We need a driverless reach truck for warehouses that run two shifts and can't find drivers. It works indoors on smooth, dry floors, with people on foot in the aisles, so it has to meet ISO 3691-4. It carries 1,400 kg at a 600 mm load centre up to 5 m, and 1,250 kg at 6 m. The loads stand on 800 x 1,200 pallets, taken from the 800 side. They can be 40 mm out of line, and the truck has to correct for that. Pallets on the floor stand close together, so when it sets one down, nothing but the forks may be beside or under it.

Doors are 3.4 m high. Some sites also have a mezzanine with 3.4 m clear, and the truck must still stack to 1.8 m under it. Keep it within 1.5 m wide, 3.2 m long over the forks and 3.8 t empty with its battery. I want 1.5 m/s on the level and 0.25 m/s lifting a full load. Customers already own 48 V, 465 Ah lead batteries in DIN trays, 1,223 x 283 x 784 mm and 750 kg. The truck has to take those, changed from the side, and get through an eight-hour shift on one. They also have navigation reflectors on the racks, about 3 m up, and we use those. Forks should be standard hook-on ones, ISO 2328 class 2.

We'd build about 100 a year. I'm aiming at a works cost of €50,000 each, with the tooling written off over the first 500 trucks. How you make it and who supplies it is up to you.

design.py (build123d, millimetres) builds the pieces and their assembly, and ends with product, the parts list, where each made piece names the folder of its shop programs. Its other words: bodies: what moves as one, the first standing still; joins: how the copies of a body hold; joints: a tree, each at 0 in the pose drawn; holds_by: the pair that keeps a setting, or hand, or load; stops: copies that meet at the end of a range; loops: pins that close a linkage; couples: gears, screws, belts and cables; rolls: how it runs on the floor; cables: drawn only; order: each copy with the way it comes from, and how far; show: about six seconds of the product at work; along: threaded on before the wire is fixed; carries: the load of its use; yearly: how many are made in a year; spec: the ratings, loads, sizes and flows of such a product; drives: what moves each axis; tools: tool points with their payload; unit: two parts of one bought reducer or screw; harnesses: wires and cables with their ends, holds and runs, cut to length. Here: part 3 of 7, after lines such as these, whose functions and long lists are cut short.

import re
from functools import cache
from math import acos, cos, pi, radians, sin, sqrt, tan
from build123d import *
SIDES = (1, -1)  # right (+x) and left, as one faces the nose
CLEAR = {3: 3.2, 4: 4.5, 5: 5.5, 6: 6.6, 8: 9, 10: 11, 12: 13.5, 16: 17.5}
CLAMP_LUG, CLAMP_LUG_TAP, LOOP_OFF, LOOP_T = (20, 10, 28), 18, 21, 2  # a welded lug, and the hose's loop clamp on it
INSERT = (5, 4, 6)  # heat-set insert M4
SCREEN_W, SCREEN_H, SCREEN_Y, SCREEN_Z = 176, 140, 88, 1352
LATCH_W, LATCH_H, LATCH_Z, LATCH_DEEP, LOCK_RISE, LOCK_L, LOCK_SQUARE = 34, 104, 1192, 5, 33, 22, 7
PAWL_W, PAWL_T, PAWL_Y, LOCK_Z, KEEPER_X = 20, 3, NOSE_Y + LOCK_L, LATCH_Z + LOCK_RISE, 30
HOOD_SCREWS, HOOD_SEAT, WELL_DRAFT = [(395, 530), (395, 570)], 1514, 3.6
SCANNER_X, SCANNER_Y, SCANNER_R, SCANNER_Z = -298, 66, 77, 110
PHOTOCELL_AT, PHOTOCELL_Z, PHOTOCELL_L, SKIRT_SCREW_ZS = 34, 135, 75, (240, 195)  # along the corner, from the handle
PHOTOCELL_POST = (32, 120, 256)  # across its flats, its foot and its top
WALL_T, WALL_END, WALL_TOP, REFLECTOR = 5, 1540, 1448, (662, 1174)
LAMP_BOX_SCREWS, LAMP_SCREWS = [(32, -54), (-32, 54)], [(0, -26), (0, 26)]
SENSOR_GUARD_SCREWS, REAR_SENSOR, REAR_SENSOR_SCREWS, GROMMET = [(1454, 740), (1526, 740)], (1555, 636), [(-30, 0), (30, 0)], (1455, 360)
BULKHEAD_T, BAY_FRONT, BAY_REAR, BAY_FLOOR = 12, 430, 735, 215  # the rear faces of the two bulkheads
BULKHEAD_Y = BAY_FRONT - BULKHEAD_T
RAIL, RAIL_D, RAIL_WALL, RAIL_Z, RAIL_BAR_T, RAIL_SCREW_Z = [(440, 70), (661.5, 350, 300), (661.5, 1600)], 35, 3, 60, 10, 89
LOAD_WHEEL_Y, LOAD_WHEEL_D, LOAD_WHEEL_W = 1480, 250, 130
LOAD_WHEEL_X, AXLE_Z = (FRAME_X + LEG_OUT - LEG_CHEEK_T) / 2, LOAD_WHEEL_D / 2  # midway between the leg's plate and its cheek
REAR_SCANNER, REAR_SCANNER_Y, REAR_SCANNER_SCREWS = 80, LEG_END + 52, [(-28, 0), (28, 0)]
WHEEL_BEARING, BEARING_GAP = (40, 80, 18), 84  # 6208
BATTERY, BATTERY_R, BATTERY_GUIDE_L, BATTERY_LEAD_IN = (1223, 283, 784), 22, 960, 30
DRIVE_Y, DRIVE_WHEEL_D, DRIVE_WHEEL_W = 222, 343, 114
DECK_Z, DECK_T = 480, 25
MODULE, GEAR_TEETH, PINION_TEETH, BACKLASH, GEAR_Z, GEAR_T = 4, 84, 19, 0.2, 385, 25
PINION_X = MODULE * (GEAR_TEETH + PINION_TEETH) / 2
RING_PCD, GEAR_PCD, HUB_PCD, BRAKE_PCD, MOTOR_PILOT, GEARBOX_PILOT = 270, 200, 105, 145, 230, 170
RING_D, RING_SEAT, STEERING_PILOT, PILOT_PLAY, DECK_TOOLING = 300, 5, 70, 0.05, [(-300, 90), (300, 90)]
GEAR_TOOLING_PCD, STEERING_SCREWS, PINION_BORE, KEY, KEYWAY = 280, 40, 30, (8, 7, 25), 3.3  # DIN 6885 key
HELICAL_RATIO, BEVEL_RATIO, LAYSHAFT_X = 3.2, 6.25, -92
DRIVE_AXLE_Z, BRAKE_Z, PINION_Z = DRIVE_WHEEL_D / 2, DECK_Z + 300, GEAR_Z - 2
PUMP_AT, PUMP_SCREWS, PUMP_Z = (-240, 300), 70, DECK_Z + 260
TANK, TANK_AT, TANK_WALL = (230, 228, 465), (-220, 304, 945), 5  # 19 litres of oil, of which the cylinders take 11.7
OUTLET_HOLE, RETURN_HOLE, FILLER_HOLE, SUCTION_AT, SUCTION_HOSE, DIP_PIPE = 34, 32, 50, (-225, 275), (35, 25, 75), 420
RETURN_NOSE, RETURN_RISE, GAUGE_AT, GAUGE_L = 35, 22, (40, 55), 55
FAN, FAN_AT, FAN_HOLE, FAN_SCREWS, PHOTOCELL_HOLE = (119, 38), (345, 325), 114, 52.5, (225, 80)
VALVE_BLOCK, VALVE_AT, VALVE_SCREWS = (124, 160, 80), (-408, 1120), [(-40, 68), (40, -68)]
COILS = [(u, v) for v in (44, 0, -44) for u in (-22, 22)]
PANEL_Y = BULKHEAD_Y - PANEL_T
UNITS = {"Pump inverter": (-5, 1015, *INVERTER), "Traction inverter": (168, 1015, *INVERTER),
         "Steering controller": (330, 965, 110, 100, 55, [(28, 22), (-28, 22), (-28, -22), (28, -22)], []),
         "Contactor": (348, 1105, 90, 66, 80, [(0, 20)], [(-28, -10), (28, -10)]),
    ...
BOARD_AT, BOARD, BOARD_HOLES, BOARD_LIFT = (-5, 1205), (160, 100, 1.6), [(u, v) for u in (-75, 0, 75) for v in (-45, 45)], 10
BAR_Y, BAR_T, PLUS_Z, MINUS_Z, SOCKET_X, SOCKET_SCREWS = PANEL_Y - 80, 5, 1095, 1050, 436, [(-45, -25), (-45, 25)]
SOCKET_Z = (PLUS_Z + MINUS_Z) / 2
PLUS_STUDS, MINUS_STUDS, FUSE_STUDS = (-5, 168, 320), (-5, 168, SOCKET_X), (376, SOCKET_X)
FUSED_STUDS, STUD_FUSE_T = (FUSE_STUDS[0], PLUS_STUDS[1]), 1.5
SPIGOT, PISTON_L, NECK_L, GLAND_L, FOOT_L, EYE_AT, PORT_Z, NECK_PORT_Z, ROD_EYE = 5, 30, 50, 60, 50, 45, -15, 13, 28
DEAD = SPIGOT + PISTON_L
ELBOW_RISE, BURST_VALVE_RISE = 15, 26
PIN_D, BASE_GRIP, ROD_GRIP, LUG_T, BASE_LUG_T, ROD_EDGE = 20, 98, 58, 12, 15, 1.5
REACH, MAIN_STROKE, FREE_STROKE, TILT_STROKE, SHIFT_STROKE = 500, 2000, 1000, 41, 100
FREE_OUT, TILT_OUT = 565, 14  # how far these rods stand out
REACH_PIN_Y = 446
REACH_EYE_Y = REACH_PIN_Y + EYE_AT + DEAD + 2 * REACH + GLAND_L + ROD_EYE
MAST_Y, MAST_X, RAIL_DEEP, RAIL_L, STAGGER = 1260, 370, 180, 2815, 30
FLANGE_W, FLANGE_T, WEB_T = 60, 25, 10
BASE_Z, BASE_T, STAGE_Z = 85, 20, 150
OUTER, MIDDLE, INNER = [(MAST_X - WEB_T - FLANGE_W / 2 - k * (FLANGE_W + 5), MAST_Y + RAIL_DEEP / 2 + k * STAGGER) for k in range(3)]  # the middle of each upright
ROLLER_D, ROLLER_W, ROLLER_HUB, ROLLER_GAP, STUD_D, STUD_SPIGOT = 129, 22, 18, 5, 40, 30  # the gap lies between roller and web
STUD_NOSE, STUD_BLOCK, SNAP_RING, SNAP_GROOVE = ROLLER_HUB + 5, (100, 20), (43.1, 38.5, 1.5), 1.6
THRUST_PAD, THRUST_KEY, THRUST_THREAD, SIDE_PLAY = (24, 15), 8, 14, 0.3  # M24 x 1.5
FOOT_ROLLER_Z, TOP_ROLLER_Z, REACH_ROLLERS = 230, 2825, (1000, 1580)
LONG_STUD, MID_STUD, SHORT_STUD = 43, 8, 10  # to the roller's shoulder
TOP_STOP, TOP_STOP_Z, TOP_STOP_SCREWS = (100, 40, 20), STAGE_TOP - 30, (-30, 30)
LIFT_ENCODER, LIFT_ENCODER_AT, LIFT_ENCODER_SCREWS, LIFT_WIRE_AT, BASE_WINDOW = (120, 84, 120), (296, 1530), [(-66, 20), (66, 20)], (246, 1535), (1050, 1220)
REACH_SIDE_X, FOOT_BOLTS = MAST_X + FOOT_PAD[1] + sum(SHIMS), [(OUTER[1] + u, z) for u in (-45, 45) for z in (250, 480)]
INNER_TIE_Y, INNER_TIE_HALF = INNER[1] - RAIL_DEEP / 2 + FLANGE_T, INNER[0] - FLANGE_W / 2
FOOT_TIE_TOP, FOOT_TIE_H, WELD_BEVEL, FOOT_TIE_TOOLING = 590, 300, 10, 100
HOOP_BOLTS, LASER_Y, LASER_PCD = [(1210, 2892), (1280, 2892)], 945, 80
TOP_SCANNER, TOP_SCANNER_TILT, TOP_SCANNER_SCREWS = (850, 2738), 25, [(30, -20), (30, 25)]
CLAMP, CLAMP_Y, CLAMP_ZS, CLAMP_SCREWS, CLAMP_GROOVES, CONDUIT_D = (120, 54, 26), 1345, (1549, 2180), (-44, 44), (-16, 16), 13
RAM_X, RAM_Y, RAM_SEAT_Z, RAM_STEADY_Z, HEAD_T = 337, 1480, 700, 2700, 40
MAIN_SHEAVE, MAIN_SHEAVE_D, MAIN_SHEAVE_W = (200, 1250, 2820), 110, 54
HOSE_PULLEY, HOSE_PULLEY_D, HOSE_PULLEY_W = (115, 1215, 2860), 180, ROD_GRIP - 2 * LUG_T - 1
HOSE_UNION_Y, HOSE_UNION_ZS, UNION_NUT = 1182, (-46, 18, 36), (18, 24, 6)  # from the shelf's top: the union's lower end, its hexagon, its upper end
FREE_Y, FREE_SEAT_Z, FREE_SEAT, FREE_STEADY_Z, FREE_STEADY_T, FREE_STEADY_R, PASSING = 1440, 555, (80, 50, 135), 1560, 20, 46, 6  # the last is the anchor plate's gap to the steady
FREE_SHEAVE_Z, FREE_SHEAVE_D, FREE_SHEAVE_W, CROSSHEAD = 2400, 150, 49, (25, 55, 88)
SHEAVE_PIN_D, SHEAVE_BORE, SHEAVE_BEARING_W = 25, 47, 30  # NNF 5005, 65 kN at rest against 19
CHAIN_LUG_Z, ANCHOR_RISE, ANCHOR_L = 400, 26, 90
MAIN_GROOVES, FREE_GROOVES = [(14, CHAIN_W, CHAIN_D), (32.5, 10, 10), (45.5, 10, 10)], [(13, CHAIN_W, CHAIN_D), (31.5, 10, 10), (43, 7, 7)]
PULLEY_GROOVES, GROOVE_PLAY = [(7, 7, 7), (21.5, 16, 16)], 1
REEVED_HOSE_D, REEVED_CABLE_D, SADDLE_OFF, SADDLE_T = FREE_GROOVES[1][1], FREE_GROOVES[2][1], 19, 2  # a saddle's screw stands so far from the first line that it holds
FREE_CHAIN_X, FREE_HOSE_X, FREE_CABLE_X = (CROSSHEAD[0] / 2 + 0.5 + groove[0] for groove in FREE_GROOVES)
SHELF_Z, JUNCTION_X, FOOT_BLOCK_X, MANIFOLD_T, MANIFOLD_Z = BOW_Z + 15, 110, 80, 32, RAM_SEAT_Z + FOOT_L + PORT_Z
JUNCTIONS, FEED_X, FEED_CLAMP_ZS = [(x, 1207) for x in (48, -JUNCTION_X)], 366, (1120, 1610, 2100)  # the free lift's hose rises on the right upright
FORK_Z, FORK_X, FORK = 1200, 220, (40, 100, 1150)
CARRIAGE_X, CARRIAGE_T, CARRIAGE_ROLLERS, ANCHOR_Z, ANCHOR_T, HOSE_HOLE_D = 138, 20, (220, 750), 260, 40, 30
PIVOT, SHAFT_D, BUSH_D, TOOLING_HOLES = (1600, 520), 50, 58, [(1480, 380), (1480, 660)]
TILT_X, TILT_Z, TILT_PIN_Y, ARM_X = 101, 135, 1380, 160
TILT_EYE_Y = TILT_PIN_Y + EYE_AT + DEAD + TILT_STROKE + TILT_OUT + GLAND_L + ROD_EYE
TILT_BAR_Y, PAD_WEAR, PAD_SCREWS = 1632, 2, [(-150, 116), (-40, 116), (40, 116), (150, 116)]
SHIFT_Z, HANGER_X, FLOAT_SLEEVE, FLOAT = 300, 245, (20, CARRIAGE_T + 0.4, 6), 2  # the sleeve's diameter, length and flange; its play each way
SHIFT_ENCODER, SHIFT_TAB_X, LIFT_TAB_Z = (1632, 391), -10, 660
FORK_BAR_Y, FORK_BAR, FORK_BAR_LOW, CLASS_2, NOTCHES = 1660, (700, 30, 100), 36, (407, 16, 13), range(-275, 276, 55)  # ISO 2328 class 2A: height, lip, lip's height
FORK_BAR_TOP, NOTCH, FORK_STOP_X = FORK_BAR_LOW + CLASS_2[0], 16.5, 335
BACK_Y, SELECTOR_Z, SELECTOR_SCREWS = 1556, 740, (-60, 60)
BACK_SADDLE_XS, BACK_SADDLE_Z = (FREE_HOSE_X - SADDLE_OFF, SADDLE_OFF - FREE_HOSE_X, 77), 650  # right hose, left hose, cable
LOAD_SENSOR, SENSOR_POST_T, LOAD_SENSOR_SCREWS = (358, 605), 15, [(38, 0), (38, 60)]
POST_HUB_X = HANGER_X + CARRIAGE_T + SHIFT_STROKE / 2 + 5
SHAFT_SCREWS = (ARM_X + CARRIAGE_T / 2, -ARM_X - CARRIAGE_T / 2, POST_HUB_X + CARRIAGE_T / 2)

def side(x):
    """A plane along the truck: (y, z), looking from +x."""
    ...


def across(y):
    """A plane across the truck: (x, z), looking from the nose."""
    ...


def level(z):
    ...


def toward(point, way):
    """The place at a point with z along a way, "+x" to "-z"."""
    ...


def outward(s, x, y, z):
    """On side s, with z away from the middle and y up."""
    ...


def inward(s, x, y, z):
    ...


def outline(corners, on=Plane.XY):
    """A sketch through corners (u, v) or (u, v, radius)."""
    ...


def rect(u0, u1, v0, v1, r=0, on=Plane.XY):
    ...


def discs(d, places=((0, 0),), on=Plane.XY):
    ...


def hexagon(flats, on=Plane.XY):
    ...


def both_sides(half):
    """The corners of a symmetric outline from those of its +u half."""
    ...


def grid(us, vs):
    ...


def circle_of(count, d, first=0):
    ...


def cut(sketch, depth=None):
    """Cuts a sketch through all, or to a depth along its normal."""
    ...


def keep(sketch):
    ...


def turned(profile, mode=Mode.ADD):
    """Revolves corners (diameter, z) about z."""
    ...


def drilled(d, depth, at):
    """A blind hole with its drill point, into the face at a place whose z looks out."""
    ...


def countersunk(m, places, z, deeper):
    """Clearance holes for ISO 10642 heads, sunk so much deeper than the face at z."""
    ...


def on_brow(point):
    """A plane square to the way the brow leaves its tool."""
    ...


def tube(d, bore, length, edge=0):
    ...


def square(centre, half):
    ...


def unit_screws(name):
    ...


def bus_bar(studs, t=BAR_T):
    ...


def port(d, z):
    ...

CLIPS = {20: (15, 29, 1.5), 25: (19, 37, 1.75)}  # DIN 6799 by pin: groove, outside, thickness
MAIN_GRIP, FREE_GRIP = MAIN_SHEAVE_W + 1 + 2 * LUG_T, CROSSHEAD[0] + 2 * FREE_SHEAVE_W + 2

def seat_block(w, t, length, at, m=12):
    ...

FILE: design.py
# ================================================================ fork carriage
def make_carriage_side():
    y, z = PIVOT
    with BuildPart() as p:
        extrude(outline([(1352, 105, 20), (1440, 105, 30), (1548, 235, 30), (1548, z - 85, 20), (y + 50, z - 40, 35), (y + 50, z + 40, 35), (BACK_Y, z + 90, 20), (BACK_Y, 830), (1352, 830, 50)]), CARRIAGE_T)
        cut(discs(STUD_SPIGOT + 0.3, grid([INNER[1]], CARRIAGE_ROLLERS)))
        cut(discs(CLEAR[6], TOOLING_HOLES))  # they hold it on the mill
        cut(discs(BUSH_D, [PIVOT]))
        cut(discs(PIN_D, [(TILT_PIN_Y, TILT_Z)]))
    return p.part


def make_carriage_back():
    with BuildPart() as p:
        extrude(rect(-CARRIAGE_X, CARRIAGE_X, BACK_SADDLE_Z - 10, 820), CARRIAGE_T)
        cut(discs(6, grid(BACK_SADDLE_XS, [BACK_SADDLE_Z])))
        cut(discs(8, grid(SELECTOR_SCREWS, [SELECTOR_Z])))
    return p.part


def make_anchor_plate():
    notch = FREE_STEADY_R + PASSING
    with BuildPart() as p:
        extrude(outline(both_sides([(notch, FREE_Y + notch, 20), (notch, FREE_Y), (CARRIAGE_X, FREE_Y), (CARRIAGE_X, FREE_Y + notch + 60)])), ANCHOR_T)
        cut(discs(CLEAR[12], grid((-FREE_CHAIN_X, FREE_CHAIN_X), [FREE_Y + FREE_SHEAVE_D / 2])))
        cut(discs(HOSE_HOLE_D, grid((-TILT_X, TILT_X), [1518])))  # hoses
    return p.part


def make_tilt_base_lug():
    with BuildPart() as p:
        extrude(outline([(1355, 108, 20), (1420, 108, 30), (1540, ANCHOR_Z), (1445, ANCHOR_Z), (1355, 160, 20)]), 10)
        cut(discs(PIN_D, [(TILT_PIN_Y, TILT_Z)]))
    return p.part


def make_pivot_bush():
    with BuildPart() as p:
        add(tube(BUSH_D + 0.09, SHAFT_D + 0.25, CARRIAGE_T, 0.5))
        cut(discs(4, [(0, CARRIAGE_T / 2)], across(0)), -BUSH_D)  # grease
    return p.part


def make_pivot_shaft():
    with BuildPart() as p:
        extrude(discs(SHAFT_D), POST_HUB_X + CARRIAGE_T + 2, both=True)
        chamfer(p.edges().filter_by(GeomType.CIRCLE), ROD_EDGE)
        for x in SHAFT_SCREWS:
            drilled(10.5, 4.5, toward((0, SHAFT_D / 2, x), "+y"))  # seats of the set screws
    return p.part


def tilt_arm(s):
    y, z = PIVOT
    with BuildPart() as p:
        extrude(outline([(y - 10, 95, 10), (TILT_BAR_Y, 95), (TILT_BAR_Y, 180), (y + 52, 200), (y + 52, 400), (y + 45, z + 45, 43), (y - 45, z + 45, 43), (y - 45, 250, 40)]), CARRIAGE_T)
        cut(discs(SHAFT_D + 0.3, [PIVOT]))
        cut(discs(10, [(y, CARRIAGE_T / 2)], across(z)), -60)
        cut(rect(y - 80, y + 17, SHIFT_Z - 17, SHIFT_Z + 17, 16) if s > 0 else discs(CLEAR[12], [(y, SHIFT_Z)]))
        if s > 0:
            cut(discs(5, grid([0], (-38, 38)), Plane((*SHIFT_ENCODER, 0))))
    return p.part


def make_right_tilt_arm():
    return tilt_arm(1)


def make_left_tilt_arm():
    return tilt_arm(-1)


def make_tilt_bar():
    with BuildPart() as p:
        extrude(rect(-ARM_X - 26, ARM_X + 26, 95, 175), 20)
        cut(discs(6, PAD_SCREWS))
    return p.part


def make_slide_pad():
    with BuildPart() as p:
        extrude(rect(-175, 175, 97, 135, 4), 8)
        countersunk(6, PAD_SCREWS, 8, PAD_WEAR)
    return p.part


def hanger(s):
    y, z = PIVOT
    with BuildPart() as p:
        extrude(outline([(y + 15, 60, 10), (FORK_BAR_Y, 60), (FORK_BAR_Y, 425), (y + 50, z + 50, 48), (y - 48, z + 50, 48), (y - 40, 260, 40)]), CARRIAGE_T)
        cut(discs(BUSH_D, [PIVOT]))
        cut(discs(6, [(y + 2, CARRIAGE_T / 2)], across(z)), -60)  # grease nipple
        if s > 0:
            cut(discs(FLOAT_SLEEVE[0] + 2 * FLOAT, [(y, SHIFT_Z)]))
    return p.part


def make_right_hanger():
    return hanger(1)


def make_left_hanger():
    return hanger(-1)


def make_float_sleeve():
    """It is screwed tight to the shift rod and lies loose in the hanger, so that the gland bears none of the forks' load."""
    d, length, flange = FLOAT_SLEEVE
    with BuildPart() as p:
        turned([(13, 0), (d - 1, 0), (d, 0.5), (d, length), (36, length), (36, length + flange), (13, length + flange)])
    return p.part


def make_shift_tab():  # the side shift encoder's wire hooks into it
    return seat_block(20, 6, FORK_BAR_Y - SHIFT_ENCODER[0] + 8, FORK_BAR_Y - SHIFT_ENCODER[0], 4)


def make_lift_tab():  # the lift encoder's wire hooks into it
    reach = LIFT_WIRE_AT[0] - CARRIAGE_X - CARRIAGE_T
    return seat_block(20, 6, reach + 8, reach, 4)


def make_fork_bar():
    length, t, h = FORK_BAR
    with BuildPart() as p:
        extrude(rect(-length / 2, length / 2, 0, t), h)
        cut(rect(-length, length, -1, t - CLASS_2[1], on=level(h)), -CLASS_2[2])  # ISO 2328 class 2 lip
        for x in NOTCHES:
            cut(rect(x - NOTCH / 2, x + NOTCH / 2, 0, t + 1, on=level(h)), -CLASS_2[2])
        cut(discs(12, grid((-FORK_STOP_X, FORK_STOP_X), [h / 2]), across(0)))
    return p.part


def make_keeper():  # hooks over the tilt bar
    top = FORK_BAR_LOW + FORK_BAR[2]
    with BuildPart() as p:
        extrude(outline([(1656, top), (1686, top), (1686, 200, 10), (1612, 200, 10), (1612, 160), (TILT_BAR_Y - 0.5, 160), (TILT_BAR_Y - 0.5, 177), (1656, 177)]), 20)
    return p.part


def make_post_hub():
    """On the end of the pivot shaft: the load sensor tilts with the forks but does not shift, and stays inside the body."""
    y, z = PIVOT
    back = FORK_BAR_Y - SENSOR_POST_T
    with BuildPart() as p:
        extrude(outline([(y - 5, 350, 5), (y + 25, 350, 5), (y + 25, z - 65, 20), (back, z - 40), (back, z + 45), (y - 42, z + 45, 30), (y - 42, z - 30, 20), (y - 5, z - 65, 20)]), CARRIAGE_T)
        cut(discs(SHAFT_D + 0.3, [PIVOT]))
        cut(discs(10, [(y, CARRIAGE_T / 2)], across(z)), -60)
    return p.part


def make_sensor_post():
    (x, z), hub = LOAD_SENSOR, POST_HUB_X
    with BuildPart() as p:
        extrude(outline([(hub, 490), (hub + CARRIAGE_T, 490), (hub + CARRIAGE_T, 585), (328, 610), (328, 812, 8), (x + 46, 812, 5), (x + 46, 838, 5), (296, 838, 10), (296, 590), (hub, 575)]), SENSOR_POST_T)
        cut(discs(CLEAR[5], [(x - u, z + v) for u, v in LOAD_SENSOR_SCREWS]))
    return p.part


# ================================================================ bought units
def make_gearbox_case():
    """On the steering axis, from the floor; the wheel runs beside its leg. Its pilot centres the steering gear and the slewing ring."""
    axle = DRIVE_AXLE_Z
    with BuildPart() as p:
        extrude(outline(both_sides([(84, axle - 86, 83), (84, GEAR_Z - 4)]), side(-166)), 98)
        keep(outline([(-68, 80), (-125, 80), (-166, 290), (-166, GEAR_Z), (-68, GEAR_Z)], across(0)))
        turned([(0, 347), (230, 347), (250, 362), (250, GEAR_Z), (GEARBOX_PILOT - PILOT_PLAY, GEAR_Z), (GEARBOX_PILOT - PILOT_PLAY, 439), (GEARBOX_PILOT - 2, 440), (0, 440)])
        extrude(discs(130, [(0, axle)], side(-70)), 50, taper=8)
        cut(discs(50.1, [(0, axle)], side(-110)), 100)
        cut(discs(90.2, [(0, axle)], side(-110.1)), 20.2)
        cut(discs(30.1, [(LAYSHAFT_X, 0)], level(axle + 45)), 140)
        cut(discs(140.2, [(LAYSHAFT_X, 0)], level(349.9)), 12.2)
        turned([(0, 349.9), (44.1, 349.9), (44.1, 389.9), (60.2, 389.9), (60.2, 400.1), (44.1, 400.1), (44.1, 440), (0, 440)], Mode.SUBTRACT)
        cut(discs(12, circle_of(8, GEAR_PCD), level(GEAR_Z)), -22)
    return p.part


def make_gearbox_hub():
    with BuildPart() as p:
        turned([(0, -110), (90, -110), (90, -90), (50, -90), (50, -19), (132, -19), (132, 5), (79.9, 5), (79.9, 19), (78, 20), (0, 20)])
        cut(discs(12, circle_of(5, HUB_PCD), level(5)), -24)
    return p.part


def make_gearbox_layshaft():
    with BuildPart() as p:
        turned([(0, 217), (30, 217), (30, 350), (139, 350), (139, 362), (0, 362)])
    return p.part


def make_gearbox_input():
    with BuildPart() as p:
        turned([(0, 350), (44, 350), (44, 390), (60, 390), (60, 400), (44, 400), (44, 445), (0, 445)])
        cut(hexagon(24.3, level(410)), 40)  # the socket of the crowned spline
    return p.part


def make_drive_wheel():
    d, w = DRIVE_WHEEL_D, DRIVE_WHEEL_W / 2
    with BuildPart() as p:
        turned([(80, 5), (250, 5), (262, -w), (d, -w, 12), (d, w, 12), (262, w), (250, 20), (80, 20)])
        cut(discs(CLEAR[12], circle_of(5, HUB_PCD)))
    return p.part


def make_slewing_inner_ring():
    with BuildPart() as p:
        turned([(GEARBOX_PILOT, 0), (234.8, 0), (234.8, 16), (244.8, 22), (234.8, 28), (234.8, 40), (GEARBOX_PILOT, 40)])
        cut(discs(CLEAR[12], circle_of(8, GEAR_PCD)))
    return p.part


def make_slewing_outer_ring():
    d, top = RING_D - PILOT_PLAY, 45 + RING_SEAT
    with BuildPart() as p:
        turned([(235, 5), (d, 5), (d, top - 1), (d - 2, top), (235, top), (235, 28), (245, 22), (235, 16)])
        cut(discs(12, circle_of(8, RING_PCD, 22.5) + circle_of(4, RING_PCD, 45)))
    return p.part


TRACTION_TERMINALS, PUMP_TERMINALS = [Pos(20, y, 240) for y in (123, 148, 173)], [toward((x, -112, 235), "-y") for x in (-30, 0, 30)]  # U, V, W


def make_traction_stator():
    with BuildPart() as p:
        turned([(30.1, -8), (MOTOR_PILOT - 2, -8), (MOTOR_PILOT - PILOT_PLAY, -7), (MOTOR_PILOT - PILOT_PLAY, 0), (300, 0), (300, 15), (220, 15), (220, 45), (208, 45), (208, 265), (220, 265), (220, 300, 8), (30.1, 300),
                (30.1, 250.1), (121, 250.1), (121, 59.9), (30.1, 59.9)])
        extrude(rect(-38, 38, 80, 188, 6, level(180)), 60)
        for at in TRACTION_TERMINALS:
            cut(discs(8, on=Plane(at)), -20)
        cut(discs(CLEAR[12], circle_of(8, RING_PCD, 22.5)), 15)
        cut(discs(8, circle_of(3, BRAKE_PCD, 90), level(300)), -18)
    return p.part


def make_traction_rotor():
    with BuildPart() as p:
        turned([(0, -30), (30, -30), (30, 60), (120, 60), (120, 250), (30, 250), (30, 345), (12, 345), (12, 375), (0, 375)])
        extrude(hexagon(24, level(-68)), 38)
    return p.part


def make_brake():
    with BuildPart() as p:
        turned([(31, 0), (168, 0), (168, 10), (160, 10), (160, 20), (168, 20), (168, 55, 4), (31, 55)])
        extrude(rect(-12, 12, -98, -70, on=level(25)), 24)
        cut(discs(CLEAR[8], circle_of(3, BRAKE_PCD, 90)))
        cut(discs(5, grid((-38, 38), [0]), level(55)), -12)
    return p.part


def make_motor_encoder():
    with BuildPart() as p:
        extrude(rect(-46, 46, -10, 10, 5), 4)
        extrude(discs(58), 34)
        cut(discs(12.2), 24)
        cut(discs(CLEAR[5], grid((-38, 38), [0])))
    return p.part

def make_steering_motor():
    pilot = STEERING_PILOT - PILOT_PLAY
    with BuildPart() as p:
        extrude(rect(-50, 50, -50, 50, 8), 12)
        turned([(0, -20), (pilot - 2, -20), (pilot, -19), (pilot, 0), (88, 0), (88, 110), (96, 110), (96, 250, 4), (76, 250), (76, 280, 4), (0, 280)])
        turned([(0, -20), (36.1, -20), (36.1, 9.9), (50.2, 9.9), (50.2, 20.1), (0, 20.1)], Mode.SUBTRACT)
        cut(discs(CLEAR[8], square((0, 0), STEERING_SCREWS)))
    return p.part


def make_steering_output():
    """From the pinion's lower face."""
    top = DECK_Z - PINION_Z
    with BuildPart() as p:
        turned([(8, 0.5), (PINION_BORE - 0.02, 0.5), (PINION_BORE - 0.02, GEAR_T + 4), (36, GEAR_T + 4), (36, top + 10), (50, top + 10), (50, top + 20), (0, top + 20), (0, 22), (8, 22)])
        add(make_pinion_key(), mode=Mode.SUBTRACT)
    return p.part


def make_pinion_key():
    with BuildPart() as p:
        extrude(rect(-KEY[0] / 2, KEY[0] / 2, 2, 2 + KEY[2], 0.4, side(PINION_BORE / 2 - 4)), KEY[1])
    return p.part


def make_load_wheel():
    d, w, gap, seat = LOAD_WHEEL_D, LOAD_WHEEL_W / 2, BEARING_GAP / 2, WHEEL_BEARING[1] - 0.03  # N7
    with BuildPart() as p:
        turned([(seat, -w), (d, -w, 8), (d, w, 8), (seat, w), (seat, gap), (72, gap), (72, -gap), (seat, -gap)])
    return p.part


def bearing_ring(seat, race, w):
    with BuildPart() as p:
        turned([(seat, 0), (race, 0), (race, w / 2 - 4), (race + 6, w / 2), (race, w / 2 + 4), (race, w), (seat, w)])
    return p.part


def make_bearing_inner_ring():
    return bearing_ring(WHEEL_BEARING[0], 57, WHEEL_BEARING[2])


def make_bearing_outer_ring():
    return bearing_ring(WHEEL_BEARING[1], 57.1, WHEEL_BEARING[2])


def make_sheave_inner_ring():
    return bearing_ring(SHEAVE_PIN_D, 35, SHEAVE_BEARING_W)


def make_sheave_outer_ring():
    return bearing_ring(SHEAVE_BORE, 35.1, SHEAVE_BEARING_W - 1)


def make_pump_motor():
    with BuildPart() as p:
        extrude(rect(-85, 85, -85, 85, 12), 14)
        turned([(0, 0), (164, 0), (164, 260, 10), (36.6, 260), (36.6, 250), (0, 250)])  # group 2 pilot, 36.5
        extrude(rect(-48, 48, -112, -60, 6, level(195)), 60)
        for at in PUMP_TERMINALS:
            cut(discs(8, on=Plane(at)), -20)
        cut(discs(CLEAR[10], square((0, 0), PUMP_SCREWS)), 14)
        cut(discs(8, grid([0], (-56, 56)), level(260)), -18)
    return p.part


def make_gear_pump():
    inlet = [(SUCTION_AT[0] - PUMP_AT[0], SUCTION_AT[1] - PUMP_AT[1])]
    with BuildPart() as p:
        extrude(rect(-42, 42, -68, 68, 30), 14)
        extrude(rect(-44, 44, -46, 46, 14), 100)
        extrude(discs(36.5), -6)
        extrude(discs(SUCTION_HOSE[1] + 0.6, inlet), 138)
        cut(discs(22, inlet, level(60)), 80)
        cut(discs(CLEAR[8], grid([0], (-56, 56))))
    return p.part


GAUGE_PORT = toward((GAUGE_AT[0], VALVE_BLOCK[1] / 2, GAUGE_AT[1]), "+y")  # on the lift line, behind its load-holding valve


def make_valve_block():
    w, h, deep = VALVE_BLOCK
    with BuildPart() as p:
        extrude(rect(-w / 2, w / 2, -h / 2, h / 2), deep)
        extrude(discs(36, COILS, level(deep)), 50)
        cut(discs(CLEAR[8], VALVE_SCREWS))
        cut(discs(14, on=Plane(GAUGE_PORT)), -14)
    return p.part


def make_pressure_sensor():
    with BuildPart() as p:
        extrude(discs(14), -11)
        extrude(hexagon(22), 10)
        extrude(discs(21), GAUGE_L)
    return p.part


def tank_bush(hole):
    with BuildPart() as p:
        turned([(hole - 8, -8), (hole, -8), (hole + 3, -6), (hole + 3, -TANK_WALL), (hole + 0.6, -TANK_WALL), (hole + 0.6, 0), (hole + 10, 0), (hole + 10, 3), (hole - 8, 3)])
    return p.part


def barb(bore, hole):
    """A spigot that is pushed through a rubber bush; its bead has a ramp each way."""
    return [(bore, -16), (hole - 8.5, -16), (hole - 6, -10), (hole - 7, -8), (hole - 7, 3)]


def make_tank_fitting():
    """The return: a cone for the hose along -x, and a pipe that ends 110 under the lowest oil level."""
    with BuildPart() as p:
        turned([*barb(0, RETURN_HOLE), (38, 3), (38, 40), (0, 40)])
        extrude(discs(23), -DIP_PIPE)
        extrude(discs(26, [(0, RETURN_RISE)], side(0)), -RETURN_NOSE)  # ISO 8434-1 18L
        cut(discs(20, on=level(-DIP_PIPE)), DIP_PIPE + 34)
        cut(discs(15, [(0, RETURN_RISE)], side(0)), -RETURN_NOSE)
        extrude(rect(-0.75, 0.75, RETURN_RISE - 9, RETURN_RISE + 9, on=side(-RETURN_NOSE)), 6)  # guide of the check valve against siphoning
    return p.part


def make_strainer():
    """From the tank's underside: a hose tail, the thread for its nut, a flange on the gasket inside, and the basket, whose gauze is left out."""
    tail, flange = SUCTION_HOSE[1] + 0.6, TANK_WALL + 1.6
    with BuildPart() as p:
        turned([(22, -55), (tail - 2, -55), (tail, -52), (tail, -20), (33, -20), (33, flange), (46, flange), (46, 75), (0, 75), (0, 72), (42, 72), (42, 12), (22, 12)])
        for on in (side(0), across(0)):
            cut(rect(-12, 12, 16, 68, 4, on))
    return p.part


def make_hose_clamp():
    d = SUCTION_HOSE[0] - 0.6
    with BuildPart() as p:
        extrude(discs(d + 1.6), 12)
        extrude(discs(10, [(d / 2 + 4.5, 6)], across(0)), 11, both=True)
        cut(discs(d))
    return p.part


def make_filler_cap():
    with BuildPart() as p:
        turned([*barb(36, FILLER_HOLE), (66, 3), (66, 30, 6), (0, 30), (0, 24), (36, 24)])
        cut(discs(3, [(0, 18)], side(0)))
    return p.part


def elbow(rise):
    """Its hose leaves along x. The taper studs of elbows and unions seal in the thread, and are drawn parallel."""
    with BuildPart() as p:
        extrude(discs(14, on=level(-9)), 12)
        extrude(rect(-11, 11, -11, 11, 3, level(1)), rise + 8)
        extrude(discs(14, [(0, rise)], side(0)), 20)
        cut(discs(9, on=level(-9)), rise + 14)
        cut(discs(7, [(0, rise)], side(0)), 20)
    return p.part


def make_elbow():
    return elbow(ELBOW_RISE)


def make_burst_valve():
    return elbow(BURST_VALVE_RISE)


def make_union():
    with BuildPart() as p:
        extrude(discs(14, on=level(-9)), 29)
        extrude(hexagon(19, level(1)), 8)
        cut(discs(6))
    return p.part


def make_bulkhead_union():
    """ISO 8434-1 12L cones. It anchors the hose that runs over the pulley; its two nuts set it 12 up or down, and so the hose's tension."""
    low, collar, top = HOSE_UNION_ZS
    with BuildPart() as p:
        extrude(discs(UNION_NUT[0], on=level(low)), top - low)
        extrude(hexagon(19, level(collar)), 7)
        cut(discs(8))
    return p.part


def make_breather():
    with BuildPart() as p:
        extrude(discs(14), -9)
        cut(hexagon(6), -5)
    return p.part


def make_grease_nipple():
    with BuildPart() as p:
        turned([(0, -5.5), (6, -5.5), (6, 3), (4.5, 6), (6.5, 8), (4, 10), (0, 10)])
        extrude(hexagon(7), 3)
    return p.part


def screwed_block(w, h, deep, screws, hole, r=3, blind=None):
    with BuildPart() as p:
        extrude(rect(-w / 2, w / 2, -h / 2, h / 2, r), deep)
        fillet(p.edges().group_by(Axis.Z)[-1], r - 1)
        cut(discs(hole, screws), blind)
    return p.part


def make_lift_manifold():
    return screwed_block(108, 50, MANIFOLD_T, grid(CLAMP_SCREWS, [0]), CLEAR[6])


def make_junction_box():
    return screwed_block(96, 40, 30, grid((-40, 40), [0]), CLEAR[6])


def make_hose_block():
    """Its ports lie ahead of its screws."""
    with BuildPart() as p:
        extrude(rect(-48, 48, -33.5, FLANGE_T / 2, 3), 30)
        fillet(p.edges().group_by(Axis.Z)[-1], 2)
        cut(discs(CLEAR[6], grid((-40, 40), [0])))
    return p.part


def make_selector_valve():
    return screwed_block(256, 60, 40, grid(SELECTOR_SCREWS, [0]), CLEAR[8])


def make_side_lamp():
    return screwed_block(64, 76, 80, LAMP_SCREWS, 5, 8, 12)


def make_rear_sensor():
    return screwed_block(100, 106, 62, REAR_SENSOR_SCREWS, 5, 8, 12)


def make_load_sensor():
    return screwed_block(92, 150, 62, LOAD_SENSOR_SCREWS, 5, 6, 12)


def panel_unit(name):
    w, h, deep, sockets, terminals = UNITS[name][2:]
    with BuildPart() as p:
        extrude(rect(-w / 2, w / 2, -h / 2, h / 2, 6), deep)
        chamfer(p.edges().group_by(Axis.Z)[-1], 2)
        extrude(rect(-w / 2 - 14, w / 2 + 14, -h / 2, h / 2, 4), 4)
        for u, v in sockets:
            extrude(rect(u - 15, u + 15, v - 9, v + 9, 2, level(deep)), 6)
        cut(discs(CLEAR[5], unit_screws(name)))
        if terminals:
            cut(discs(8, terminals, level(deep)), -20)
    return p.part


def make_battery_socket():
    """Behind the front bulkhead with its mouth to the right; its two posts reach through to the bus bars."""
    with BuildPart() as p:
        extrude(rect(-58, 30, -36, 36, 4, across(0)), -32)
        extrude(rect(-18, 18, -40, 40, 4, across(0)), BAY_FRONT - BAR_Y)
        cut(rect(4, 28, -31, 31, 2, side(4)), 30)
        cut(discs(CLEAR[6], SOCKET_SCREWS, across(0)))
        cut(discs(8, grid([0], (PLUS_Z - SOCKET_Z, MINUS_Z - SOCKET_Z)), across(BAR_Y - BAY_FRONT)), -20)
    return p.part


def make_battery_plug():
    grip = 0.02  # a side, from its contact springs
    with BuildPart() as p:
        extrude(rect(4 - grip, 28 + grip, -31 - grip, 31 + grip, 2, side(4)), 26)
        extrude(rect(1, 32, -35, 35, 4, side(30)), 74)
    return p.part


def make_stud_fuse():
    with BuildPart() as p:
        extrude(rect(-9, 9, -9, 22, 2), STUD_FUSE_T)
        extrude(rect(-9, 9, 18, 48, 2), 14)
        cut(discs(8.4))
    return p.part


def make_fan_frame():
    w, h = FAN
    with BuildPart() as p:
        extrude(rect(-w / 2, w / 2, -w / 2, w / 2, 6), h)
        cut(discs(FAN_HOLE), h - 2)
        for d in range(54, FAN_HOLE + 1, 15):  # the guard's slots
            turned([(d - 11, h - 3), (d, h - 3), (d, h), (d - 11, h)], Mode.SUBTRACT)
        for u, v in ((w / 2, 2), (2, w / 2)):
            extrude(rect(-u, u, -v, v, on=level(h)), -2)
        cut(discs(CLEAR[4], square((0, 0), FAN_SCREWS)))
    return p.part


def make_fan_rotor():
    with BuildPart() as p:
        extrude(discs(42, on=level(4)), FAN[1] - 6)
        with Locations((0, 0, 18)), PolarLocations(35, 7):
            Box(38, 26, 1.5, rotation=(50, 0, 0))
    return p.part


def make_main_fuse():
    with BuildPart() as p:
        add(bus_bar(FUSE_STUDS))
        extrude(rect(FUSE_STUDS[0] + 16, FUSE_STUDS[1] - 16, -12.5, 12.5), 12)
    return p.part


def make_battery_tray():
    length, w, h = BATTERY
    with BuildPart() as p:
        extrude(rect(-length / 2, length / 2, 0, w, BATTERY_R), h)
        cut(rect(6 - length / 2, length / 2 - 6, 6, w - 6, BATTERY_R - 6, level(8)), h)
        cut(discs(28, [(w / 2, h - 32)], side(0)))  # lifting holes
    return p.part


def make_battery_cells():
    length, w, h = BATTERY
    xs, ys = [100 * k - 550 for k in range(12)], (w / 4 + 3, 3 * w / 4 - 3)
    with BuildPart() as p:
        extrude(rect(6 - length / 2, length / 2 - 6, 6, w - 6, BATTERY_R - 6, level(8)), h - 78)
        with Locations(*[(x, y, h - 66) for x, y in grid(xs, ys)]):
            Box(96, 130, 8)
        extrude(discs(30, grid(xs, ys), level(h - 62)), 20)  # filler caps
        with Locations(*[(x + 50, y + (40 if k % 2 else -40), h - 55) for k, x in enumerate(xs[:-1]) for y in ys]):
            Box(120, 22, 14)  # links
        with Locations((xs[0] - 30, w / 2, h - 55)):
            Box(22, 150, 14)
    return p.part


def make_wire_encoder():
    with BuildPart() as p:
        extrude(rect(-18, 18, -46, 46, 4), 4)
        extrude(rect(-18, 18, -29, 29, 6), 58)
        cut(discs(CLEAR[5], grid([0], (-38, 38))))
    return p.part


def make_lift_encoder():
    """At full lift 6,525 of its 7,500 of wire are out."""
    w, deep, h = LIFT_ENCODER
    with BuildPart() as p:
        extrude(rect(-72, 72, -deep / 2, deep / 2, 4), 4)
        cut(discs(CLEAR[5], LIFT_ENCODER_SCREWS))
        extrude(outline(both_sides([(w / 2, 0), (w / 2, h, 6)]), across(0)), deep / 2, both=True)
    return p.part


def make_rear_scanner():
    """One hangs at the tip of each leg and scans 135 above the floor: its own leg's and rail's track, and the forks' path."""
    half = REAR_SCANNER / 2
    with BuildPart() as p:
        extrude(rect(-half, half, -half, half, 12), 48)
        turned([(0, 48), (64, 48), (78, 76), (78, REAR_SCANNER), (0, REAR_SCANNER)])
        cut(discs(5, REAR_SCANNER_SCREWS), 12)
    return p.part


def make_photocell():
    with BuildPart() as p:
        extrude(discs(18), -PHOTOCELL_POST[0])
        extrude(discs(20), PHOTOCELL_L)
    return p.part


def make_safety_scanner():
    r = SCANNER_R
    with BuildPart() as p:
        extrude(outline(both_sides([(r, -r, r - 1), (r, 83, 8)])), 178)
        keep(outline([(-r, 0), (90, 0), (90, 178), (-48, 178, 20), (-r, 150)], side(0)))
        cut(rect(-r, r, -r, 25, on=level(8)), 58)
        cut(discs(8, grid((-50, 50), [40])), 16)
        cut(discs(22, on=Plane((0, -63, 161.5), z_dir=(0, -1, 1))), 5)  # status display
    return p.part


def make_scanner_window():
    with BuildPart() as p:
        turned([(0, 8), (118, 8), (146, 66), (0, 66)])
        keep(rect(-80, 80, -80, 25))
    return p.part


def make_top_scanner():
    with BuildPart() as p:
        extrude(outline(both_sides([(51, -52, 40), (51, 52, 6)]), level(-45)), 90)
        turned([(0, 45), (72, 45), (94, 95), (98, 95), (98, 107, 4), (0, 107)])
        for s in SIDES:
            cut(discs(5, TOP_SCANNER_SCREWS, side(51 * s)), -12 * s)
    return p.part


def make_navigation_laser():
    with BuildPart() as p:
        turned([(0, 0), (116, 0), (116, 42, 6), (88, 78, 20), (88, 100), (104, 128), (106, 160, 8), (0, 160)])
        turned([(102, 143), (110, 143), (110, 145), (102, 145)], Mode.SUBTRACT)  # the seam of its cap
        cut(discs(6, circle_of(3, LASER_PCD, 90)), 14)
    return p.part


def make_display():
    with BuildPart() as p:
        extrude(rect(-SCREEN_W / 2 - 10, SCREEN_W / 2 + 10, -SCREEN_H / 2 - 8, SCREEN_H / 2 + 8, 5), 36)
    return p.part


def make_hood_latch():
    w, h = LATCH_W / 2, LATCH_H / 2
    with BuildPart() as p:
        extrude(rect(-w, w, -h, h, 10), 3)
        cut(rect(5 - w, w - 5, 6 - h, h - 6, 6, level(1)), 3)
        extrude(rect(7 - w, w - 7, 9 - h, 18, 4), 4)
        extrude(discs(20, [(0, LOCK_RISE)], level(5)), -LOCK_L - 4.8)
        extrude(rect(5 - w, w - 5, 8 - h, h - 16, 5), -LATCH_DEEP)
        cut(discs(14.1, [(0, LOCK_RISE)]))
        cut(discs(17.1, [(0, LOCK_RISE)], level(3)), 2)
    return p.part


def make_lock_barrel():
    """From the pawl's seat, with z inward."""
    half, face = LOCK_SQUARE / 2, -LOCK_L - 5
    with BuildPart() as p:
        turned([(0, face), (17, face), (17, face + 2), (14, face + 2), (14, 0), (6, 0), (6, PAWL_T + 8), (0, PAWL_T + 8)])
        extrude(rect(-half, half, -half, half), PAWL_T - 0.5)
        cut(rect(-1, 1, -4.5, 4.5, on=level(face)), 12)
    return p.part


def make_pendant():
    with BuildPart() as p:
        extrude(rect(-70, 70, -30, 30, 22), 18)
        fillet(p.edges().group_by(Axis.Z)[-1], 6)
        extrude(discs(14, grid((-36, -12, 12, 36), [0])), 20)
    return p.part


def make_stop_button_body():
    with BuildPart() as p:
        turned([(0, -28), (22, -28), (22, 0), (42, 0), (42, 5), (30, 14), (0, 14)])
    return p.part


def make_stop_button_head():
    with BuildPart() as p:
        turned([(0, 14), (20, 14), (20, 18), (36, 18), (36, 30, 8), (0, 30)])
    return p.part


def make_start_button():
    with BuildPart() as p:
        turned([(0, -28), (22, -28), (22, 0), (32, 0), (30, 14), (24, 14), (24, 20, 3), (0, 20)])
    return p.part


def make_key_switch():
    with BuildPart() as p:
        add(make_start_button())
        cut(rect(-1, 1, -4.5, 4.5, on=level(20)), -12)
    return p.part


def make_reflector():
    with BuildPart() as p:
        extrude(rect(-38, 38, -19, 19, 4), 7, taper=10)
    return p.part


def make_rail_plug():
    with BuildPart() as p:
        turned([(0, -15), (RAIL_D - 7, -15), (RAIL_D - 5, -12), (RAIL_D - 5, 0), (RAIL_D, 0), (RAIL_D, 6, 5), (0, 6)])
    return p.part


def make_grommet():
    with BuildPart() as p:
        turned([(18, -2), (29, -2), (29, 0), (26, 0), (26, WALL_T), (32, WALL_T), (32, WALL_T + 3), (18, WALL_T + 3)])
    return p.part


def make_pendant_grommet():
    """It fills the slanted slot in the brow, and its flange lies on the skin."""
    slot, skin = on_brow((0, 0, 0)), Plane.XY.rotated((17, 0, 0))
    with BuildPart() as p:
        extrude(rect(-12.3, 12.3, -8.3, 8.3, 6, slot), 20, both=True)
        extrude(rect(-30, 30, -30, 30, on=skin), -8, mode=Mode.INTERSECT)
        extrude(rect(-15, 15, -13, 14, 6, skin.offset(-1)), 2.5)
        cut(discs(5.2, on=slot))
    return p.part


def make_hose_clip():
    """A saddle beside its screw; the hose runs along y."""
    r = CONDUIT_D / 2
    with BuildPart() as p:
        extrude(outline([(-8, 0), (17 + r + 2, 0), (17 + r + 2, 2 * r + 2, r + 1.5), (17 - r - 2, 2 * r + 2, r + 1.5), (17 - r - 2, 2), (-8, 2)], across(0)), 7, both=True)
        cut(rect(17 - r, 17 + r, -2 * r, 2 * r, r - 0.1, across(0)))
        cut(discs(CLEAR[6]))
    return p.part


def saddle(d, count=1):
    """A saddle beside its screw. Its cushion goes round the lines, which run along y, and keeps them off the plate and its edges."""
    r, t, near, far = d / 2, SADDLE_T, SADDLE_OFF - d / 2, SADDLE_OFF + (count - 0.5) * d
    with BuildPart() as p:
        extrude(outline([(-8, 0), (far + t, 0), (far + t, d + 2 * t, r + 1.5), (near - t, d + 2 * t, r + 1.5), (near - t, t), (-8, t)], across(0)), 7, both=True)
        cut(rect(near, far, t, t + d, r - 0.1, across(0)))
        cut(discs(CLEAR[6]))
    return p.part


def loop_clamp(d):
    """A cushioned steel band round a hose that runs along y; both its ends lie under the screw."""
    centre = [(LOOP_OFF, LOOP_T / 2)]
    with BuildPart() as p:
        extrude(rect(-8, LOOP_OFF, -7.5, 7.5, 3), LOOP_T)
        extrude(discs(d + 2 * LOOP_T, centre, across(0)), 7.5, both=True)
        cut(discs(d, centre, across(0)))
        cut(discs(CLEAR[6]))
    return p.part


def make_tie_mount():
    """The bundle runs along y."""
    with BuildPart() as p:
        extrude(rect(-9.5, 9.5, -9.5, 9.5, 2), 1.5)
        extrude(rect(-3, 3, -5, 5), 5)
        cut(rect(-2.5, 2.5, 1.5, 3.5, on=side(0)))
    return p.part


def make_buffer():
    with BuildPart() as p:
        turned([(0, -16), (10, -16), (10, 0), (50, 0), (44, STAGE_Z - BASE_Z), (0, STAGE_Z - BASE_Z)])
    return p.part


def make_chain_anchor():
    with BuildPart() as p:
        extrude(outline(both_sides([(11, 0), (11, 42, 10)]), side(-10)), 20)
        extrude(discs(12), -ANCHOR_L)
        cut(discs(6, [(0, 30)], side(0)))
    return p.part


def make_fork():
    t, w, length = FORK
    top, low, (_, lip, high) = FORK_BAR_TOP, FORK_BAR_LOW, CLASS_2
    with BuildPart() as p:
        extrude(outline([(0, -t, 45), (0.55 * length, -t), (t + length, -12), (t + length, 0), (t, 0, 20), (t, top + 27, 15), (-28, top + 27, 6), (-28, top - high + 1), (-lip - 0.5, top - high + 1),
                         (-lip - 0.5, top), (0, top), (0, low - 0.3), (-lip - 0.5, low - 0.3), (-lip - 0.5, low + high - 2), (-28, low + high - 2), (-28, low - 24, 6), (0, low - 24)], side(0)), w / 2, both=True)
        keep(outline(both_sides([(w / 2, -40), (w / 2, length - 60), (25, t + length, 20)])))
        cut(discs(16, [(0, -lip / 2)], level(top)), 30)
    return p.part


def make_cheek_insert():
    with BuildPart() as p:
        extrude(discs(INSERT[0]), -INSERT[2])
        cut(discs(INSERT[1]))
    return p.part


def make_standoff():
    with BuildPart() as p:
        extrude(hexagon(5.5), BOARD_LIFT)
        extrude(discs(3), -6)
        cut(discs(3, on=level(BOARD_LIFT)), -7)
    return p.part


def o_ring(bore, cord=3):
    with BuildPart() as p:
        Torus((bore + cord) / 2, cord / 2)
    return p.part


def clip(d):
    groove, outside, t = CLIPS[d]
    with BuildPart() as p:
        add(tube(outside, groove, t))
        cut(rect(0, outside, -0.43 * groove, 0.43 * groove))
    return p.part


def make_roller_clip():
    with BuildPart() as p:
        add(tube(*SNAP_RING))
        cut(rect(0, STUD_D, -1.5, 1.5))
    return p.part


def roller(back, front):
    """Its tyre runs from back to front, measured from the hub's shoulder, and is chamfered 3 toward the web."""
    recess = [(64, 0), (64, back)] if back else []
    with BuildPart() as p:
        turned([(STUD_D, 0), *recess, (ROLLER_D - 2, back), (ROLLER_D, back + 1), (ROLLER_D, front - 3), (ROLLER_D - 6, front), (64, front), (64, ROLLER_HUB), (STUD_D, ROLLER_HUB)])
    return p.part


def make_mast_roller():
    return roller(0, ROLLER_W)


def make_reach_roller():  # 21 kN on 24 of tread press the channel with 700 MPa
    return roller(-4, ROLLER_W + 2)


def nut(m, flats, h):
    with BuildPart() as p:
        extrude(hexagon(flats), h)
        cut(discs(m))
    return p.part


# Screws in the wheels, the drive, the cylinders, the mast and the fork carriage are class 10.9 and go in with threadlocker.
SCREWS = {"Axle screw": "ISO10642 M12x35", "Wheel bolt": "ISO4762 M12x35", "Gear bolt": "ISO4762 M12x80", "Ring bolt": "ISO4762 M12x60", "Brake screw": "ISO4762 M8x70",
          "Encoder screw": "ISO4762 M5x12", "Steering screw": "ISO4762 M8x30", "Pinion screw": "ISO4762 M8x20", "Pump motor screw": "ISO4762 M10x30", "Pump screw": "ISO4762 M8x30",
          "Valve screw": "ISO4762 M8x90", "Strap screw": "ISO7380 M6x10", "Panel screw": "ISO4762 M8x16", "Unit screw": "ISO4762 M5x10", "Board screw": "ISO7045 M3x6",
          "Bar screw": "ISO4762 M8x20", "Phase screw": "ISO4762 M8x16", "Socket screw": "ISO4762 M6x40", "Scanner screw": "ISO4762 M8x50", "Battery bar screw": "ISO4762 M10x50",
          "Piston screw": "ISO4762 M12x35", "Ram foot screw": "ISO4762 M12x55", "Free lift foot screw": "ISO4762 M12x65", "Ram head screw": "ISO4762 M12x60", "Head bolt": "ISO4017 M16x65",
          "Crosshead stud": "ROD M12x40", "Guard screw": "ISO7380 M6x12", "Foot bolt": "ISO4017 M16x45", "Deck screw": "ISO7380 M6x12", "Hoop bolt": "ISO4017 M8x16",
          "Laser screw": "ISO4762 M6x16", "Top scanner screw": "ISO7380 M5x12", "Clamp screw": "ISO7380 M6x35", "Clip screw": "ISO7380 M6x12", "Block screw": "ISO4762 M6x40",
          "Shift screw": "ISO4762 M12x35", "Shaft screw": "ISO4026 M10x25", "Pad screw": "ISO10642 M6x20", "Selector screw": "ISO4762 M8x55", "Fork lock": "ISO4017 M16x35",
          "Load sensor screw": "ISO4762 M5x25", "Wall screw": "ISO7380 M8x20", "Shoulder screw": "TAPPING 4.8x16", "Cheek screw": "ISO7380 M4x14", "Hood screw": "ISO7380 M5x10",
          "Lamp box screw": "ISO7380 M5x8", "Lamp screw": "ISO7380 M5x12", "Sensor guard screw": "ISO7380 M5x8", "Rear sensor screw": "ISO7380 M5x12", "Handle screw": "ISO7380 M6x12",
          "Nose screw": "ISO7380 M6x12", "Rail screw": "ISO7380 M8x20", "Strip screw": "ISO7380 M8x25", "Tube screw": "ISO7380 M6x8", "Leg screw": "ISO7380 M8x10", "Skirt screw": "ISO7380 M8x25",
          "Slide screw": "ISO10642 M6x16", "Ring screw": "ISO10642 M12x40", "Fan screw": "ISO4762 M4x45", "Top stop screw": "ISO4762 M10x30",
          "Sleeve screw": "ISO4762 M12x45", "Fork stop": "ISO4762 M12x20", "Hoop pivot bolt": "ISO4017 M8x20", "Loop screw": "ISO7380 M6x10", "Tip screw": "ISO7380 M8x20",
          "Rear scanner screw": "ISO7380 M5x16", "Saddle screw": "ISO7380 M6x12"}
SOCKET_HEADS = {4: (7, 3), 5: (8.5, 4), 6: (10, 5), 8: (13, 6), 10: (16, 8), 12: (18, 10)}  # diameter, key
BUTTON_HEADS = {3: (5.6, 2.4, 2), 4: (7.6, 2.2, 2.5), 4.8: (9.1, 3.9, 3), 5: (9.5, 2.75, 3), 6: (10.5, 3.3, 4), 8: (14, 4.4, 5)}  # diameter, height, recess
HEX_HEADS = {8: (13, 5.3), 16: (24, 10)}


@cache
def screw(name):
    kind, size = SCREWS[name].split()
    m, length = map(float, size.lstrip("M").split("x"))
    with BuildPart() as p:
        point = 0.8 * m if kind == "TAPPING" else 0.6
        turned([(0, -length), (m - min(2 * point, 0.8 * m), -length), (m, point - length), (m, 0), (0, 0)])
        if kind == "ISO4762":
            d, key = SOCKET_HEADS[m]
            turned([(0, 0), (d, 0), (d, 0.9 * m), (d - 0.2 * m, m), (0, m)])
            cut(hexagon(key, level(m)), -0.55 * m)
        elif kind == "ISO4017":
            extrude(hexagon(HEX_HEADS[m][0]), HEX_HEADS[m][1])
        elif kind == "ISO10642":
            turned([(0, -0.62 * m), (m, -0.62 * m), (2.24 * m, 0), (0, 0)])
            cut(hexagon(2 * m / 3), -0.44 * m)
        elif kind == "ISO4026":
            cut(hexagon(m / 2), -0.6 * m)
        elif kind != "ROD":
            d, h, key = BUTTON_HEADS[m]
            turned([(0, 0), (d, 0), (d, 0.2 * h), (0.87 * d, 0.55 * h), (0.48 * d, h), (0, h)])
            cut(hexagon(key, level(h)), -0.6 * h)
    return p.part


# ================================================================ places
HERE, CARRIAGE, STEERING_AXIS = Location(), Pos(0, 0, FORK_Z), Pos(0, DRIVE_Y, 0)
HUB, PINION, ON_BULKHEAD, ON_PANEL, ON_BARS = toward((0, DRIVE_Y, DRIVE_AXLE_Z), "+x"), Pos(PINION_X, DRIVE_Y, PINION_Z), *(across(y).location for y in (BULKHEAD_Y, PANEL_Y, BAR_Y))
HOOD_BRACKET_Y = (HOOD_SCREWS[0][1] + HOOD_SCREWS[1][1]) / 2
# Reach, tilt right and left, side shift, main lift right and left, free lift: the barrel's place, the stroke, how far the rod is out
CYLINDERS = [(toward((0, REACH_PIN_Y + EYE_AT, AXLE_Z), "+y"), REACH, REACH),
             *[(CARRIAGE * toward((s * TILT_X, TILT_PIN_Y + EYE_AT, TILT_Z), "+y"), TILT_STROKE, TILT_OUT) for s in SIDES],
             (CARRIAGE * toward((FOOT_L - ARM_X, PIVOT[0], SHIFT_Z), "+x"), SHIFT_STROKE, SHIFT_STROKE / 2),
             *[(Pos(s * RAM_X, RAM_Y, RAM_SEAT_Z + FOOT_L) * Rot(0, 0, -90 * s), MAIN_STROKE, 0) for s in SIDES],
             (Pos(0, FREE_Y, FREE_SEAT_Z + FOOT_L) * Rot(0, 0, 180), FREE_STROKE, FREE_OUT)]
BARRELS = [at for at, _, _ in CYLINDERS]
NECKS = [at * Pos(0, 0, DEAD + stroke) for at, stroke, _ in CYLINDERS]
PISTONS = [at * Pos(0, 0, SPIGOT + out) for at, _, out in CYLINDERS]
RODS = [at * Pos(0, 0, PISTON_L) for at in PISTONS]
GLAND_RINGS, ROD_SEALS, WIPERS = ([at * Pos(0, 0, z) for at in NECKS] for z in (NECK_L - 2, 34, GLAND_L - 6))
ELBOWS = [BARRELS[0] * port(60, PORT_Z) * Rot(0, 0, 180), NECKS[0] * port(70, NECK_PORT_Z) * Rot(0, 0, -90)]
BURST_VALVES = [at * port(d, PORT_Z) * Rot(0, 0, 90) for at, d in zip(BARRELS[4:], (60, 60, 75))]
UNIONS = [at for k in (1, 2, 3) for at in (BARRELS[k] * port(60, PORT_Z), NECKS[k] * port(70, NECK_PORT_Z))]
BLOCKS = [*[Pos(x, y, SHELF_Z) for x, y in JUNCTIONS], Pos(FOOT_BLOCK_X, INNER_TIE_Y - FLANGE_T / 2, FOOT_TIE_TOP)]
HOSE_UNION = Pos(HOSE_PULLEY[0], HOSE_UNION_Y, SHELF_Z)
BASE_PINS = [inward(-1, BASE_GRIP / 2, REACH_PIN_Y, AXLE_Z), *[CARRIAGE * inward(s, CARRIAGE_X + CARRIAGE_T, TILT_PIN_Y, TILT_Z) for s in SIDES]]
PULLEY_PIN = outward(1, HOSE_PULLEY[0] - PULLEY_GROOVES[1][0] - LUG_T - 0.5, *HOSE_PULLEY[1:])
ROD_PINS = [inward(-1, ROD_GRIP / 2, REACH_EYE_Y, AXLE_Z), *[CARRIAGE * outward(s, TILT_X - ROD_GRIP / 2, TILT_EYE_Y, TILT_Z) for s in SIDES], PULLEY_PIN]

MAIN_PINS, FREE_PIN = [outward(s, MAIN_SHEAVE[0] + MAIN_GROOVES[0][0] - MAIN_SHEAVE_W - LUG_T - 0.5, *MAIN_SHEAVE[1:]) for s in SIDES], inward(-1, FREE_GRIP / 2, FREE_Y, FREE_SHEAVE_Z)
MAIN_SHEAVES, FREE_SHEAVES = [inward(s, MAIN_SHEAVE[0] + MAIN_GROOVES[0][0], *MAIN_SHEAVE[1:]) for s in SIDES], [outward(s, CROSSHEAD[0] / 2 + 0.5, FREE_Y, FREE_SHEAVE_Z) for s in SIDES]
SHEAVE_BEARINGS = [at * Pos(0, 0, -0.5) for at in MAIN_SHEAVES + FREE_SHEAVES]
ON_BLOCK = Pos(0, 0, STUD_BLOCK[1])
LONG_STUDS = [*[inward(s, MAST_X - WEB_T, MIDDLE[1], TOP_ROLLER_Z) * ON_BLOCK for s in SIDES], *[outward(s, MIDDLE[0] + WEB_T / 2, OUTER[1], FOOT_ROLLER_Z) * ON_BLOCK for s in SIDES]]
MID_STUDS = [*[inward(s, MIDDLE[0] - WEB_T / 2, INNER[1], TOP_ROLLER_Z) * ON_BLOCK for s in SIDES], *[outward(s, INNER[0] + WEB_T / 2, MIDDLE[1], FOOT_ROLLER_Z + 60) * ON_BLOCK for s in SIDES]]
STUD_BLOCKS = [at * ON_BLOCK.inverse() * Rot(0, 0, 180 * (at.position.X < 0)) for at in LONG_STUDS + MID_STUDS]
CARRIAGE_STUDS = [CARRIAGE * outward(s, CARRIAGE_X + CARRIAGE_T, INNER[1], z) for s in SIDES for z in CARRIAGE_ROLLERS]
REACH_STUDS = [outward(s, REACH_SIDE_X + 20, y, AXLE_Z) for s in SIDES for y in REACH_ROLLERS]
ROLLERS = [at * Pos(0, 0, seat) for studs, seat in ((LONG_STUDS, LONG_STUD), (MID_STUDS, MID_STUD), (CARRIAGE_STUDS + REACH_STUDS, SHORT_STUD)) for at in studs]
THRUST_PADS = [at * Pos(0, 0, ROLLER_W + ROLLER_GAP - SIDE_PLAY - THRUST_PAD[1]) for at in ROLLERS]
TOP_STOPS = [inward(s, INNER[0] - WEB_T / 2, INNER[1], TOP_STOP_Z) for s in SIDES]
